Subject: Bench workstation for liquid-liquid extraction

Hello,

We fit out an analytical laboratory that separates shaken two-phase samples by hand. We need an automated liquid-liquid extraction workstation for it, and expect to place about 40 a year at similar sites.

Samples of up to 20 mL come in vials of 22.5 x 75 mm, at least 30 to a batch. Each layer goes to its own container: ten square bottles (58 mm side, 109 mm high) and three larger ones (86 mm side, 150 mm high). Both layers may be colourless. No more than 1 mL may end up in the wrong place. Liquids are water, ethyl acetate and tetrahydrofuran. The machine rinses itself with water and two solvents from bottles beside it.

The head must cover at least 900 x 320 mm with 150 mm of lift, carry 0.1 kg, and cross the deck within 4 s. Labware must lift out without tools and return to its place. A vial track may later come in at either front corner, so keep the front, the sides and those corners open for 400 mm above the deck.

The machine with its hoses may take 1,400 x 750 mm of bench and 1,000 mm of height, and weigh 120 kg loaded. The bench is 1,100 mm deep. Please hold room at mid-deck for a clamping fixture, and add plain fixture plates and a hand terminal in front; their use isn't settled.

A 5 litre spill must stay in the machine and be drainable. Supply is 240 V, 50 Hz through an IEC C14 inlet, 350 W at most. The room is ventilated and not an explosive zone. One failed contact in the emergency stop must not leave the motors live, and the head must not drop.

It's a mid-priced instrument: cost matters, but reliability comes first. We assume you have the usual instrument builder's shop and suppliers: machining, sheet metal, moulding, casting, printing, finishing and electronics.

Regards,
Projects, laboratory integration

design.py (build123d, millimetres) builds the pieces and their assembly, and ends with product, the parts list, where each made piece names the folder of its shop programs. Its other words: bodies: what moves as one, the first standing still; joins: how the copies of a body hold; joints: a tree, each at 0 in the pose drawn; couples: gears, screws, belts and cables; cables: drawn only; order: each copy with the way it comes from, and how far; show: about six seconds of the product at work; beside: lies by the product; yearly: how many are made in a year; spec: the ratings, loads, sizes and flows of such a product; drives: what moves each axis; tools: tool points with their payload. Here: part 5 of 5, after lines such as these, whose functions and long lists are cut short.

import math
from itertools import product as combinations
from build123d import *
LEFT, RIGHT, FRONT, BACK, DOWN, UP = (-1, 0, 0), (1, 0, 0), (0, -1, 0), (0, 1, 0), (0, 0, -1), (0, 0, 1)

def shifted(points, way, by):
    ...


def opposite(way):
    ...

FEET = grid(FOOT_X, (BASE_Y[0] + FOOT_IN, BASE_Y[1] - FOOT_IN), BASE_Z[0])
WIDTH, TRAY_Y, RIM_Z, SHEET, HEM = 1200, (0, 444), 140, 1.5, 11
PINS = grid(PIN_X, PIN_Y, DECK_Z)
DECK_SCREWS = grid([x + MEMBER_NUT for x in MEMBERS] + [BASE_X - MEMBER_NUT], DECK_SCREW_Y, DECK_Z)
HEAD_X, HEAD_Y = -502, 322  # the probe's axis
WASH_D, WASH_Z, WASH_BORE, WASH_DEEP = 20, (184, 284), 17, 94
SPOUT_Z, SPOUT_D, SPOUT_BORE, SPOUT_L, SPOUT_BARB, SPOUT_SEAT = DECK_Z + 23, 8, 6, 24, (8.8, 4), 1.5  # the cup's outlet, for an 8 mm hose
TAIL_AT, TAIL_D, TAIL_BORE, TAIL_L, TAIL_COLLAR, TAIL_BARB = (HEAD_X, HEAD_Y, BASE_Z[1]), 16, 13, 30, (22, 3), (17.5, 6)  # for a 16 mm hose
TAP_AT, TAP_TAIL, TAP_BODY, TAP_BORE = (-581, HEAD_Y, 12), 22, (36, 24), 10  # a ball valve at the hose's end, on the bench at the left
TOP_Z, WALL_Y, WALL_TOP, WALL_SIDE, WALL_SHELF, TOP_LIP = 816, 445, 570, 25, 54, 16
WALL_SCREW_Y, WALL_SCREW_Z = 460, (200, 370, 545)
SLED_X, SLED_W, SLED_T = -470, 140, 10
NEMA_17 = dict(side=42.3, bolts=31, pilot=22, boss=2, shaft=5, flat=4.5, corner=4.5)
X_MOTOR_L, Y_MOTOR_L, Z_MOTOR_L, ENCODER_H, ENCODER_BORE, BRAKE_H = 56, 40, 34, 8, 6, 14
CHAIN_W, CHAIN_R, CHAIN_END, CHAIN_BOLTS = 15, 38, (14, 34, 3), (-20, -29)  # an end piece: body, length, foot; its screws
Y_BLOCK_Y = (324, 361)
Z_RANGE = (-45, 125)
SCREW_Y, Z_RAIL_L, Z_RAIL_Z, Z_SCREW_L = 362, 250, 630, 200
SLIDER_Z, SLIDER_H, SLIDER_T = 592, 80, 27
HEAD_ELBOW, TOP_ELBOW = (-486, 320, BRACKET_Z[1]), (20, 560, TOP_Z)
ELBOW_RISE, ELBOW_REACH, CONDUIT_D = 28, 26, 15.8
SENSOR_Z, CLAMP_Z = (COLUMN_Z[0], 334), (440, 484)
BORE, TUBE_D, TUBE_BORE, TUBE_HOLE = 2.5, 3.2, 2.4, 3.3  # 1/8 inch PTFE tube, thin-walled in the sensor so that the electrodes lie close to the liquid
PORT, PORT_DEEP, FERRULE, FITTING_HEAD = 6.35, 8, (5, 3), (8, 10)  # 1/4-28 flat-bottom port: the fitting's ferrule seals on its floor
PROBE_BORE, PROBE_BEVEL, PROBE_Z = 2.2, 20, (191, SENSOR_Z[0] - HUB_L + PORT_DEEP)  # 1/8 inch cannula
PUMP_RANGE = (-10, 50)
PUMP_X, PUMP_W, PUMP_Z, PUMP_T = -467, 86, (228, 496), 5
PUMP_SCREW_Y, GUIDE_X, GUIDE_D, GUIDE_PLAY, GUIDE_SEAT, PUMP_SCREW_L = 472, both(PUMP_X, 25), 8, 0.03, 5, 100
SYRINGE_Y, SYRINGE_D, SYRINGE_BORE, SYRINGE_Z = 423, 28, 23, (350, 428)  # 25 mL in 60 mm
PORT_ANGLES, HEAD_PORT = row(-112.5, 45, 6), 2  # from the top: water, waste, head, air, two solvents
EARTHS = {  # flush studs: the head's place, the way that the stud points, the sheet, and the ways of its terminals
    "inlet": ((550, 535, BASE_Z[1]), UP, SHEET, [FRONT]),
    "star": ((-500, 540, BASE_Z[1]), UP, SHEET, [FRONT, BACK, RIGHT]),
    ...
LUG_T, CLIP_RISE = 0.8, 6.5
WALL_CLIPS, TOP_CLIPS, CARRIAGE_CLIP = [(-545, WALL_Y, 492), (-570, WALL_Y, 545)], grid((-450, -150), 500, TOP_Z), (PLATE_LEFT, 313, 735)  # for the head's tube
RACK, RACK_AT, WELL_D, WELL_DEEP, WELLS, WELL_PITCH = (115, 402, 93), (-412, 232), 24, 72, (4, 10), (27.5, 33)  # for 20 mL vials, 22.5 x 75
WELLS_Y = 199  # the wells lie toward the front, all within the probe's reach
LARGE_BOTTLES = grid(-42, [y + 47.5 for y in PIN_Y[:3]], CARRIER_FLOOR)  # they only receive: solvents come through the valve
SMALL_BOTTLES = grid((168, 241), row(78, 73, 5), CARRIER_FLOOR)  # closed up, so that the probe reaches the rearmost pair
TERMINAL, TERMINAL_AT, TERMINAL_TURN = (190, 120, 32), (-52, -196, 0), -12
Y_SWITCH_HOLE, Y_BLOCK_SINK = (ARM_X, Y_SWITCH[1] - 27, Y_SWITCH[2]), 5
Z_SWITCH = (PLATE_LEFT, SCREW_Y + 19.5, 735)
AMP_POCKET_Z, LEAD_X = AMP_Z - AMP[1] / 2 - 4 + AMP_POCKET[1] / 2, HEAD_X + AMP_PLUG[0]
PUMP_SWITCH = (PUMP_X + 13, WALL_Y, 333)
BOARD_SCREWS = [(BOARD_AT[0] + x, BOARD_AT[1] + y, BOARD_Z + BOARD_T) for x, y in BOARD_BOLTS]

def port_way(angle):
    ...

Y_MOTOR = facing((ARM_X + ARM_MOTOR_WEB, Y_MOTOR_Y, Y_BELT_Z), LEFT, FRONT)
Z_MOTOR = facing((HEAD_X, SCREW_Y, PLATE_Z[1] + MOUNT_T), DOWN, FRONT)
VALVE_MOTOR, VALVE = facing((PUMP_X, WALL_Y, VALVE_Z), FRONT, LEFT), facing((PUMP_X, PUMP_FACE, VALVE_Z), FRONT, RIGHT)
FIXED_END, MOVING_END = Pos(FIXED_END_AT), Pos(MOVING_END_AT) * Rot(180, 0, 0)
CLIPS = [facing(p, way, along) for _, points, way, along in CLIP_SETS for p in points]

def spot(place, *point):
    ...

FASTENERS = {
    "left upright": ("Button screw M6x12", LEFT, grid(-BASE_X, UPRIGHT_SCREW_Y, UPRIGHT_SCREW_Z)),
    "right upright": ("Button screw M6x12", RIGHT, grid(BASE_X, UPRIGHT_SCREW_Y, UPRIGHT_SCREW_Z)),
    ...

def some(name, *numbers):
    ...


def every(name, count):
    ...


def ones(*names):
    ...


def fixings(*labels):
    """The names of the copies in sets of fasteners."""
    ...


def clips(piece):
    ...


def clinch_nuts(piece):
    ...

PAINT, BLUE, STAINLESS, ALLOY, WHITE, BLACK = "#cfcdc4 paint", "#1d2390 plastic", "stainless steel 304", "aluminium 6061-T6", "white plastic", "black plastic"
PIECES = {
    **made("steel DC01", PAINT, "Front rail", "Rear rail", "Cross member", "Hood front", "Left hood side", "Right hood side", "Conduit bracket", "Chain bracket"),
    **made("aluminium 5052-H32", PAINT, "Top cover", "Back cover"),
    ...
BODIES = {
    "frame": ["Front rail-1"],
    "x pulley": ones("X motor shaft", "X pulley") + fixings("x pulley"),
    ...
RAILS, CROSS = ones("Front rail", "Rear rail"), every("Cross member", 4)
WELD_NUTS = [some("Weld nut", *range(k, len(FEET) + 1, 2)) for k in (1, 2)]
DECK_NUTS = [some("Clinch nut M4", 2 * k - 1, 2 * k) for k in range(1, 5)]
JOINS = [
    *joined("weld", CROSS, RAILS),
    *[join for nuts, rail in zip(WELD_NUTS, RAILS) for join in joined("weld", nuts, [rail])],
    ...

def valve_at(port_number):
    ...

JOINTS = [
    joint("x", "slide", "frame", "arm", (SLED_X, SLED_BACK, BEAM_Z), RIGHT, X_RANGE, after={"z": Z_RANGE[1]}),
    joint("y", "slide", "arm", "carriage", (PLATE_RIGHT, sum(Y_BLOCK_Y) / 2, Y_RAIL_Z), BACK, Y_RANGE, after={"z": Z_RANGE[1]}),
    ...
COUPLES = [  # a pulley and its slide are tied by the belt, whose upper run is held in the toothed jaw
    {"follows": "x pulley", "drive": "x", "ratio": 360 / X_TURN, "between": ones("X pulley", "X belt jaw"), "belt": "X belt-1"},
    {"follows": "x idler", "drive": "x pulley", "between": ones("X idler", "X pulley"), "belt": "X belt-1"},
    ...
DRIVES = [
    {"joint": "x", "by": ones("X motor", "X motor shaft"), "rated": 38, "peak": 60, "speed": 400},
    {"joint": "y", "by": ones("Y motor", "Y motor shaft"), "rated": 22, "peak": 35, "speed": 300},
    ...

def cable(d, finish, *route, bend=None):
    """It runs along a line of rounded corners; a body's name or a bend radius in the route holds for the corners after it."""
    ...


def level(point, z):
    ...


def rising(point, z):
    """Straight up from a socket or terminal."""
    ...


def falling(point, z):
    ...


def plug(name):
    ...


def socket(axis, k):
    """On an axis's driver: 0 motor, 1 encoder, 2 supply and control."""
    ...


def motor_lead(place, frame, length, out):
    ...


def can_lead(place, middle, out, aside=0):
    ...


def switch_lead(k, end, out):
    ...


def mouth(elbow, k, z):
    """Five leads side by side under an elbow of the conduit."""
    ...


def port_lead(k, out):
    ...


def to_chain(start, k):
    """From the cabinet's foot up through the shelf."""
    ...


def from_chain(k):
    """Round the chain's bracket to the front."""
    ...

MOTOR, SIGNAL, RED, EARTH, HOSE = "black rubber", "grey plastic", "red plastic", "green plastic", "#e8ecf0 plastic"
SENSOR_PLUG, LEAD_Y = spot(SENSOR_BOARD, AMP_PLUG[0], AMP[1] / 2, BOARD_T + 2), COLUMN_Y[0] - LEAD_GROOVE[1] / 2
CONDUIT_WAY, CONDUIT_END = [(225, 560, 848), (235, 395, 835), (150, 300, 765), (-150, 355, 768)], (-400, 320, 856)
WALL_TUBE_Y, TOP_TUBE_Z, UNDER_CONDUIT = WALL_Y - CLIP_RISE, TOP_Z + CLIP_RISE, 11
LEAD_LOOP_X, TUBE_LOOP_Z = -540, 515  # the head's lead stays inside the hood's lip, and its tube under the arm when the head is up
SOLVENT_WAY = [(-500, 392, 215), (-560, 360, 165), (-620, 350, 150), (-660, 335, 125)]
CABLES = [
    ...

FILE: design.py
    cable(3, SIGNAL, *switch_lead(3, -1, 12), (PUMP_X + 44, 453, PUMP_SWITCH[2] - 24), (PUMP_X + 55, 458, 178), *falling(plug("pump home"), 178)),
    cable(4, MOTOR, *rising(socket("valve", 0), 232), (PUMP_X, 545, 232), (PUMP_X, 545, 419), *motor_lead(VALVE_MOTOR, NEMA_17, Y_MOTOR_L, 14)),
    cable(3, SIGNAL, *rising(socket("valve", 1), 225), (PUMP_X, 553, 225), (PUMP_X, 553, 426), *can_lead(VALVE_MOTOR, Y_MOTOR_L + 4, 11)),
    cable(3, SIGNAL, *rising(plug("valve home"), 240), (PUMP_X + 4.5, 560, 240), (PUMP_X + 4.5, 560, 426), *can_lead(VALVE_MOTOR, Y_MOTOR_L + 4, 11, -4.5)),
    *[cable(d, finish, *to_chain(start, k)) for k, (d, finish, start) in enumerate(((4, MOTOR, socket("y", 0)), (3, SIGNAL, socket("y", 1)), (3, SIGNAL, plug("y home"))))],
    cable(CHAIN_W, BLACK, *[spot(FIXED_END, x, y, CHAIN_W / 2) for x, y in ((0, 0), (CHAIN_R + 20, 0), (CHAIN_R + 20, -2 * CHAIN_R))], "arm", spot(MOVING_END, 0, 0, CHAIN_W / 2), bend=CHAIN_R),
    cable(4, MOTOR, *from_chain(0), (-430, 454, 787), *motor_lead(Y_MOTOR, NEMA_17, Y_MOTOR_L, 50)),
    cable(3, SIGNAL, *from_chain(1), (-415, 450, 791), *can_lead(Y_MOTOR, Y_MOTOR_L + 4, 60)),
    cable(3, SIGNAL, *from_chain(2), (-445, 444, 780), (-420, Y_SWITCH_HOLE[1], 745), (-420, *Y_SWITCH_HOLE[1:]), *switch_lead(1, 1, 18)[::-1]),
    *[cable(d, finish, *rising(start, z), *mouth(TOP_ELBOW, k, z)[::-1]) for k, (d, finish, start, z) in enumerate(((3, SIGNAL, plug("z home"), 330), (3, SIGNAL, plug("sensor"), 320), (3, SIGNAL, plug("brake"), 310), (4, MOTOR, socket("z", 0), 300), (3, SIGNAL, socket("z", 1), 290)))],
    cable(CONDUIT_D, MOTOR, shifted([level(TOP_ELBOW, TOP_Z + ELBOW_RISE)], RIGHT, ELBOW_REACH)[0], *CONDUIT_WAY, "carriage", CONDUIT_END, (HEAD_ELBOW[0] + ELBOW_REACH, HEAD_ELBOW[1], HEAD_ELBOW[2] + ELBOW_RISE), bend=300),
    cable(4, MOTOR, "carriage", *mouth(HEAD_ELBOW, 3, 792), (-543, 320, 792), *motor_lead(Z_MOTOR, NEMA_17, Z_MOTOR_L, 16)),
    cable(3, SIGNAL, "carriage", *mouth(HEAD_ELBOW, 2, 800), (-537, 326, 800), *can_lead(Z_MOTOR, Z_MOTOR_L + BRAKE_H / 2, 14)),
    cable(3, SIGNAL, "carriage", *mouth(HEAD_ELBOW, 4, 802), (-540, 312, 802), *can_lead(Z_MOTOR, Z_MOTOR_L + BRAKE_H + 4, 17)),
    cable(3, SIGNAL, "carriage", *mouth(HEAD_ELBOW, 0, 780), (-538, 322, 772), (-538, Z_SWITCH[1], 756), *switch_lead(2, 1, 12)[::-1]),
    cable(3, SIGNAL, "carriage", *mouth(HEAD_ELBOW, 1, 750), (LEAD_LOOP_X, 323, 735), (LEAD_LOOP_X, 325, 690), (LEAD_LOOP_X, 395, 610), "head", (LEAD_LOOP_X, 332, 560), (LEAD_X, LEAD_Y, 515), (LEAD_X, LEAD_Y, 351), level(SENSOR_PLUG, 337), SENSOR_PLUG, bend=20),
    # PTFE tube 3.2 x 1.6 from the valve to the chamber. It never enters the cabinet: it is clipped to the wall and the top cover, and tied under the conduit
    cable(
        TUBE_D, HOSE, *port_lead(HEAD_PORT, 9), (-522, WALL_TUBE_Y, WALL_CLIPS[0][2]), (WALL_CLIPS[1][0], WALL_TUBE_Y, WALL_CLIPS[0][2]), (WALL_CLIPS[1][0], WALL_TUBE_Y, TOP_TUBE_Z),
        (WALL_CLIPS[1][0], TOP_CLIPS[0][1], TOP_TUBE_Z), 60, (-20, TOP_CLIPS[0][1], TOP_TUBE_Z), (55, 560, TOP_Z + ELBOW_RISE - UNDER_CONDUIT), 300, *shifted(CONDUIT_WAY, DOWN, UNDER_CONDUIT),
        "carriage", *shifted([CONDUIT_END], DOWN, UNDER_CONDUIT), 15, (-465, 303, 845), (-514, 303, 845), (-514, 306, 780), *[spot(CLIPS[-1], x, 0, CLIP_RISE) for x in (25, -40)],
        40, (-486, 305, 640), (-405, 300, TUBE_LOOP_Z), "head", (HEAD_X, HEAD_Y, TUBE_LOOP_Z), (HEAD_X, HEAD_Y, CLAMP_Z[1] + FITTING_HEAD[1]),
    ),
    # The solvent and waste lines leave to the left for bottles beside the machine; the tray's drain hose, of convoluted PTFE 16 x 20 with plain ends and a stainless hose clamp on each, leaves under the base to its tap
    cable(20, HOSE, level(TAIL_AT, TAIL_AT[2] - TAIL_L), level(TAIL_AT, TAP_AT[2]), TAP_AT, bend=45),
    # The wash well's own hose, PTFE 10 x 8, falls all the way to the waste can
    cable(10, HOSE, (HEAD_X - WASH_D / 2 + SPOUT_SEAT - SPOUT_L, HEAD_Y, SPOUT_Z), (-612, HEAD_Y, 150), (-655, 300, 120), bend=100),
    *[cable(TUBE_D, HOSE, *port_lead(k, 22), *shifted([(x, 402, 330), *SOLVENT_WAY], UP, 4 * n), bend=40) for n, (k, x) in enumerate(((0, -512), (1, -520), (5, -440), (4, -432)))],
    # The hand terminal's cord lies in a hank beside it
    cable(7, MOTOR, spot(Pos(TERMINAL_AT) * Rot(0, 0, TERMINAL_TURN), -TERMINAL[0] / 2, 0, 18), (-200, -164, 20), (-205, -38, 17), (-268, -45, 17), (-232, -190, 4), (-160, -315, 4), (-100, -268, 4), (-205, -228, 12), (-240, -115, 25), (-300, -98, 16), bend=40),
]


# Order of assembly
def put(names, way=None, travel=60):
    return {"put": [names] if isinstance(names, str) else names, **({"from": way, "travel": travel} if way else {})}


def lead(names, *moves):
    return {"put": [names] if isinstance(names, str) else names, "path": [[w * by for w in way] for way, by in moves]}


def fasten(*labels):
    return [put(fixings(label), FASTENERS[label][1], int(FASTENERS[label][0].split("x")[-1]) + 2) for label in labels]


def aside(name, *steps):
    return {"group": name, "steps": list(steps)}


def rail_steps(label, blocks, way):
    """The blocks are pushed along the rail for the screws under them."""
    _, out, points = FASTENERS[label]
    middle = Vector({"x": (SLED_X, 0, 0), "y": (0, sum(Y_BLOCK_Y) / 2, 0), "z": (0, 0, SLIDER_Z)}[label[0]])
    reach = 70 if label[0] == "x" else 40
    under = [name for name, point in zip(fixings(label), points) if abs((Vector(point) - middle).dot(Vector(way))) < reach]
    return [put([name for name in fixings(label) if name not in under], out, 40), {**put(under, out, 40), "aside": {block: [2 * reach * w for w in way] for block in blocks}}]


def motor_steps(axis, way):
    return aside(f"{axis} motor", put(ones(f"{axis} motor", f"{axis} motor shaft", f"{axis} encoder")), put(f"{axis} pulley-1", way, 30), *fasten(f"{axis.lower()} pulley"))


def earth_steps(name):
    """The stud goes in from outside; terminals, washer and nut go on from inside."""
    k, way = list(EARTHS).index(name), EARTHS[name][1]
    first = sum(len(stud[3]) for stud in list(EARTHS.values())[:k])
    stack = some("Earth terminal", *range(first + 1, first + len(EARTHS[name][3]) + 1)) + [f"Lock washer-{k + 1}", f"Nut M4-{k + 1}"]
    return [put(f"Earth stud-{k + 1}", opposite(way), 15), *[put(part, way, 15) for part in stack]]


def belt_steps(axis, way):
    """With the idler slid in, the endless belt goes over both flanges, and the jack screw then tensions it. Jaw and keeper go on as one, with their screws eased."""
    return [
        {"put": [f"{axis} belt-1"], "in_place": "wound"}, *fasten(f"{axis.lower()} jack"),
        aside(f"{axis} clamp", put(f"{axis} belt jaw-1"), put(f"{axis} belt keeper-1", UP, 20), *fasten(f"{axis.lower()} keeper")), put(f"@{axis} clamp", way, 30),
    ]


def idler_steps(axis, way):
    """Both bearings go into the wheel, which then goes on its spacer."""
    return [
        aside(f"{axis} idler", put(f"{axis} idler-1"), *[put(some(f"{axis} bearing inner ring", k) + some(f"{axis} bearing outer ring", k), way, 20) for k in (1, 2)]),
        put(f"{axis} tension block-1", opposite(way), 40), put(f"{axis} idler spacer-1", way, 20), put(f"@{axis} idler", way, 30), *fasten(f"{axis.lower()} idler"),
    ]


WALL_SHIMS = 2 * len(WALL_SCREW_Z)
ORDER = [
    put("Front rail-1"), put(WELD_NUTS[0], BACK),
    *[step for k, (member, nuts) in enumerate(zip(CROSS, DECK_NUTS)) for step in (aside(f"member {k + 1}", put(member), put(nuts, DOWN, 10)), put(f"@member {k + 1}", BACK))],
    aside("rear rail", put("Rear rail-1"), put(WELD_NUTS[1], FRONT)), put("@rear rail", BACK), *earth_steps("base"),
    *[step for k in range(1, len(FEET) + 1) for step in (aside(f"foot {k}", put(f"Foot-{k}"), put(f"Nut M10-{k}", UP, 30)), put(f"@foot {k}", DOWN, 25))],
    put(ones("Left upright", "Right upright"), UP, 100), *fasten("left upright", "right upright"),
    put("Base fascia-1", FRONT), put("Side fascia-3", LEFT), put("Side fascia-4", RIGHT),
    put("Stop legend-1", FRONT, 15), put(ones("Stop button body", "Stop button head"), FRONT, 30), put("Stop button nut-1", BACK, 20), lead("Stop button contacts-1", (BACK, 60), (DOWN, 70)),
    put("X buffer-1", RIGHT, 15), put("X buffer-2", LEFT, 15),
    aside(
        "x axis", put("X beam-1"), put(every("Beam end block", 2), BACK), *fasten("end blocks"),
        motor_steps("X", FRONT), put("@X motor", BACK), *fasten("x motor"), *idler_steps("X", FRONT), *belt_steps("X", FRONT),
        put(every("X rail", 2) + every("X block", 4), FRONT), *rail_steps("x rails", every("X block", 4), RIGHT), put(ones("Home switch", "Cable bush"), FRONT), *fasten("x switch"),
        aside("shelf", put("Chain shelf-1"), put(clinch_nuts("Chain shelf"), DOWN, 10), put(some("Grommet", 2, 3) + ones("Chain end"), UP, 20), *fasten("fixed end")), put("@shelf", UP, 20), *fasten("chain shelf"),
    ),
    put("@x axis", BACK, 150), put(fixings("left beam dowels"), LEFT, 30), put(fixings("right beam dowels"), RIGHT, 30), *fasten("left beam", "right beam"),
    aside(
        "y axis", put("Y arm-1"), put(fixings("arm dowels"), BACK, 20), put("X carriage-1", BACK, 30), *fasten("arm root"),
        put(ones("Y rail") + every("Y block", 2), LEFT, 30), *rail_steps("y rail", every("Y block", 2), FRONT), put(every("Buffer pin", 2) + every("Buffer", 2), LEFT, 15),
    ),
    put("@y axis", FRONT, 100), *fasten("x blocks", "x jaw"), put(["Home switch-2", "Cable bush-2"], LEFT, 20), *fasten("y switch"),
    aside("tow", put("Chain bracket-1"), put(clinch_nuts("Chain bracket"), UP, 10), put("Chain end-2", DOWN, 20), *fasten("moving end")), put("@tow", FRONT), *fasten("chain bracket"),
    motor_steps("Y", LEFT), put("@Y motor", RIGHT), *fasten("y motor"),
    *idler_steps("Y", LEFT), *belt_steps("Y", LEFT), put("Y carriage-1", LEFT, 30), *fasten("y blocks", "y jaw"),
    put(ones("Z rail") + every("Z block", 2), LEFT, 30), *rail_steps("z rail", every("Z block", 2), UP), put(some("Buffer pin", 3, 4) + some("Buffer", 3, 4), LEFT, 15), put(["Home switch-3"] + clips("Y carriage"), LEFT, 20), *fasten("z switch"),
    aside(
        "z drive", put("Z motor mount-1"), put(ones("Z motor", "Z brake", "Z encoder", "Z lead screw"), UP, Z_SCREW_L + 10), *fasten("z motor"),
        aside("slider", put("Z slider-1"), put("Z nut-1", UP, 20), *fasten("z nut")), put("@slider", DOWN, 80),
    ),
    put("@z drive", LEFT), *fasten("z mount", "z blocks"),
    aside("bracket", put("Conduit bracket-1"), put("Conduit elbow-2", UP, 20), put("Elbow nut-2", DOWN, 15)), put("@bracket", FRONT), *fasten("bracket"),
    aside(
        "sensor", put("Probe holder-1"), put("Sensor tube-1", UP, 20), put("Tube fitting-7", UP, 90),
        *[put(name, UP, 70) for name in ("Insulator-1", "Electrode-1", "Insulator-2", "Electrode-2", "Insulator-3")], put("Sensor block-1", UP, 90),
        put("Chamber neck-1", UP, 50), put("Ferrule-1", UP, 10), put("Chamber outlet-1", UP, 20), put("Chamber seal-1", UP, 20), put("Settling chamber-1", UP, 20),
        aside("cap", put("Chamber cap-1"), put("Chamber seal-2", DOWN, 15)), put("@cap", UP, 20), put("Chamber clamp-1", UP), put("Cap fitting-1", UP, 20),
    ),
    aside(
        "head", put("Z column-1"), put(fixings("column dowels"), BACK, 20), put(every("Board spacer", 2), FRONT, 20), aside("amplifier", put("Sensor board-1"), put(every("Spring pin", 2), FRONT, 10)), put("@amplifier", FRONT, 20), *fasten("amplifier"),
        put("@sensor", FRONT), *fasten("sensor block", "chamber clamp"), put("Probe-1", DOWN, 20), put("Tube fitting-8", DOWN, 100),
    ),
    put("@head", FRONT), *fasten("column"),
    aside(
        "pump", put("Pump plate-1"), put(ones("Valve motor", "Valve motor shaft", "Valve encoder"), BACK, 30), *fasten("valve motor"), put("Home switch-4", BACK, 20), *fasten("pump switch"),
        aside(
            "pump drive", put("Pump motor mount-1"), put(ones("Pump motor", "Pump encoder", "Pump lead screw"), UP, PUMP_SCREW_L + 10), *fasten("pump motor"), put(every("Guide shaft", 2), DOWN, 20),
            aside("pusher", put("Pusher-1"), put(some("Guide bush", 1, 3), UP, 30), put(some("Guide bush", 2, 4), UP, 30), put("Pump nut-1", UP, 20), *fasten("pump nut")), put("@pusher", DOWN), put("Pump foot-1", DOWN, 20),
        ),
        put("@pump drive", BACK, 40), *fasten("pump foot", "pump mount", "left guide", "right guide"),
        aside(
            "valve", put(ones("Valve body", "Valve liner", "Valve plug")), *[put(f"Tube fitting-{k + 1}", (x, 0, z), 15) for k, (x, z, _) in enumerate(map(port_way, PORT_ANGLES))],
            put(ones("Syringe barrel", "Syringe cap", "Syringe collar", "Syringe plunger"), DOWN, 20),
        ),
        put("@valve", FRONT, 40), *fasten("valve", "plunger"),
    ),
    aside("wall", put("Rear wall-1"), put(clinch_nuts("Rear wall"), BACK, 10), *earth_steps("wall"), put("@pump", FRONT, 80), *fasten("pump")),
    lead("@wall", (BACK, 200)), put(every("Shim", WALL_SHIMS), BACK, 160), *fasten("left wall", "right wall"),
    put(clips("Right upright"), LEFT, 15), put(clips("Left upright"), RIGHT, 15), put(clips("Rear wall"), FRONT, 15),
    aside(
        "electronics", put("Electronics tray-1"), put(every("Standoff", len(BOARD_SCREWS)) + clinch_nuts("Electronics tray"), DOWN, 20), put("Grommet-1", UP, 20), put("Mains inlet-1", BACK),
        *earth_steps("inlet"), *earth_steps("star"), put("Fan-1", FRONT, 30), *fasten("fan"), put("Power supply-1", UP), *fasten("supply"),
        put(every("Stepper driver", 5) + ones("Control PC", "Motion board"), UP), *fasten("drivers", "board"),
    ),
    lead("@electronics", (UP, 5), (BACK, 180)), *[lead(some("Shim", WALL_SHIMS + k, WALL_SHIMS + k + 1), (UP, 25), (way, 15), (UP, 75), (BACK, 140)) for k, way in ((1, RIGHT), (3, LEFT))],
    *[lead(fixings(label), (way, 15), (UP, 100), (BACK, 140)) for label, way in (("left tray", RIGHT), ("right tray", LEFT))],
    aside("tray", put("Drip tray-1"), put(every("Tray corner", 4), UP, 40), put("Drain tail-1", DOWN, 10)), lead("@tray", (UP, TAIL_L + 3), (FRONT, 460)),
    *[put(every(name, len(DECK_SCREWS)), UP, 20) for name in ("Bonded seal", "Deck spacer")],
    aside("deck", put("Deck-1"), put(every("Deck pin", len(PINS)), DOWN, 20)), lead("@deck", (UP, 25), (FRONT, 460)), *fasten("deck"),
    aside("top", put("Top cover-1"), put(ones("Conduit elbow") + clips("Top cover"), UP, 20), put("Elbow nut-1", DOWN, 15)), put("@top", UP), *fasten("top"),
    aside("back", put("Back cover-1"), *earth_steps("cover")), put("@back", BACK), *fasten("back"),
    aside("hood", put("Hood front-1"), put(ones("Left hood side", "Right hood side"), BACK), put("Hood fascia-1", FRONT), put("Side fascia-1", LEFT), put("Side fascia-2", RIGHT)),
    put("@hood", FRONT, 200), *fasten("left hood", "right hood"),
    aside("left carrier", put("Left carrier-1"), put(ones("Low stay", "Carrier post", "Wash stand"), UP, 20), put("Wash spout-1", LEFT, 20), put("Wash well-1", UP, 30)),
    {**lead("@left carrier", (UP, 15), (FRONT, 460)), "aside": {name: [0, 0, Z_RANGE[1]] for name in BODIES["head"]}},  # with the head raised
    aside("spare carrier", put("Spare carrier-1"), put("Tall stay-1", UP, 20)),
    aside("nest", put("Small bottle carrier-1"), put("Bottle nest-1", UP, 20)),
    aside("right carrier", put("Right carrier-1"), put(["Tall stay-2", "Carrier post-2"], UP, 20)),
    aside(
        "station", put("Station plate-1"), put(ones("Station bar", "Black jaw", "Bright jaw"), UP), *fasten("station"), put(ones("Ram barrel", "Ram head", "Ram tail"), UP), *fasten("ram"),
        put(every("Station spacer", 4), UP), aside("cover", put("Station cover-1"), put("Station post-1", UP, 20)), put("@cover", UP), *fasten("station cover"),
    ),
    aside("rack", put("Rack carrier-1"), put("Vial rack-1", UP, 100)),
    *[lead(name, (UP, 15), (FRONT, 460)) for name in ("@spare carrier", "@right carrier", "@station", "@rack", "@nest", *ones("Large bottle carrier", "Dark carrier"))],
    put(every("Large bottle", len(LARGE_BOTTLES)) + every("Small bottle", len(SMALL_BOTTLES)), UP),
    put(ones("Tool plate", "Post plate", "Pin plate base"), UP), put("Pin plate-1", UP), put(ones("Tool disc", "Ring key") + every("Plate post", 2) + fixings("tool pin", "plate pins", "overhang pins"), UP),
    put("End wall-1", UP, 100), *fasten("disc", "end wall"), put(ones("Hand terminal", "Terminal keys"), UP), put(ones("Tip box", "Tip box lid"), UP),
    put("Drain tap-1", LEFT),
]

# One extraction: draw a sample from the rack, let it settle, dispense its two layers into two bottles, and wash the probe
WELL, LOWER_PHASE, UPPER_PHASE = (RACK_AT[0] + WELL_PITCH[0] / 2, WELLS_Y - 2.5 * WELL_PITCH[1]), SMALL_BOTTLES[1], SMALL_BOTTLES[8]


def over(point):
    return {"x": point[0] - HEAD_X, "y": point[1] - HEAD_Y}


SHOW = [
    {"move": {"z": Z_RANGE[1], "pump": PUMP_RANGE[1]}, "seconds": 0.6},
    {"move": over(WELL), "seconds": 0.5},
    {"move": {"z": -36}, "seconds": 0.6},
    {"move": {"pump": PUMP_RANGE[0]}, "seconds": 0.5},
    {"move": {"z": Z_RANGE[1], "valve": valve_at(3)}, "seconds": 0.5},
    {"move": {**over(LOWER_PHASE), "valve": 0}, "seconds": 1},
    {"move": {"z": 35, "pump": 20}, "seconds": 0.5},
    {"move": {"z": 70}, "seconds": 0.2},
    {"move": over(UPPER_PHASE), "seconds": 0.4},
    {"move": {"z": 35, "pump": PUMP_RANGE[1]}, "seconds": 0.4},
    {"move": {"z": Z_RANGE[1], "valve": valve_at(-1)}, "seconds": 0.4},
    {"move": {"x": 0, "y": 0, "pump": 10}, "seconds": 0.7},
    {"move": {"z": 0, "valve": 0}, "seconds": 0.5},
    {"move": {"pump": PUMP_RANGE[1]}, "seconds": 0.4},
]

product = {
    "name": "Liquid-liquid extraction workstation",
    "yearly": 40,
    "pieces": PIECES,
    "bodies": BODIES,
    "joins": JOINS,
    "joints": JOINTS,
    "couples": COUPLES,
    "drives": DRIVES,
    "tools": [{"on": "Probe-1", "at": (HEAD_X, HEAD_Y, PROBE_Z[0]), "payload_kg": 0.1}],
    # Supply rails
    #   240 V 50 Hz, 2 A: inlet with filter, two-pole switch and T 4 A fuse, to the power supply; earth to its own stud in the tray.
    #   From a second stud, earth leads go to the rear wall, the back cover and the base; 0 V is earthed at the supply.
    #   24 V, 14.6 A, from the power supply: PC 1 A and motion board 7 A, each by 2.5 mm2 wires; on the board a 10 A fuse, then 1.1 A for the thin leads.
    #   24 V motor rail, 6.5 A at most: through the board's force-guided relays K1 and K2 in series, each held by one closed contact of the stop button.
    #   They are Finder 50.12.9.024.5000 (8 A, EN 61810-3 type B), with no substitute: contacts 21-24 carry the rail, and 11-12, guided with them, the 5 V monitor loop.
    #   Transistor Q4 raises the rail at 1.7 A once they have closed. The controller reads both stop contacts, and starts only if both relays have dropped.
    #   5 V, 1 A, from the board's regulator: controller and sensor board.
    # Each motor and its encoder have a cable to their own driver; each driver has a six-core cable from the board (motor rail, 0 V, step, direction, enable, alarm)
    # and its own fuse there, 3 A for X and 2 A for the others. Transistor Q5 feeds the five enable inputs from 5 V, 16 mA each at most.
    #   X 2.8 A a phase: cables behind the beam. Pump and valve 1.7 A: cables in the cabinet. Y 1.7 A: cable chain over the beam. Z 1.3 A: conduit.
    # Z brake 24 V 0.17 A: from the motor rail through a 0.5 A fuse and the board's transistor Q1, in the conduit; it closes when the stop button is pressed.
    # Home switches X, Y, Z and pump, 24 V: three-core cables to four inputs of the board, each but X's by the way of its motor's cable.
    # Valve home: a lead from the encoder's index to a fifth input. The index lies at the first port; the plug is turned to it with the pump at rest.
    # Phase sensor: two spring pins from the electrodes to the sensor board, from there 5 V and I2C through the conduit to the motion board.
    # Fan 24 V 0.1 A: from the board, ahead of the relays. PC: USB lead with a 5 V serial adapter to the board.
    # Plugs at the board: JST XH on leads with 24 V (drivers 6 pins, stop button 4, home switches 3, fan 2), PH on those with 5 V alone (sensor 4, PC 3, valve home 2), VH on the brake.
    "cables": CABLES,
    "order": ORDER,
    "show": SHOW,
    "beside": ones("Tool plate", "Post plate", "Pin plate", "Pin plate base", "Hand terminal", "Terminal keys", "Tip box", "Tip box lid", "Drain tap") + fixings("plate pins", "overhang pins"),
    "spec": {
        "size": [WIDTH, None, None],
        "grams": 95000,
        "volts": 240,
        "watts": 350,
        "flows": [
            {"of": "solvent", "bar": 1, "in": (PUMP_X, SYRINGE_Y, SYRINGE_Z[1] - 5), "out": port_lead(HEAD_PORT, -3)[1], "open": {"valve": 0}, "shut": {"valve": 22.5}, "bore": 1.5},
            {"of": "solvent", "bar": 0.2, "in": (HEAD_X, HEAD_Y, CLAMP_Z[1] + 7), "out": (HEAD_X, HEAD_Y, PROBE_Z[0] + 3), "bore": 1.5},
        ],
    },
}
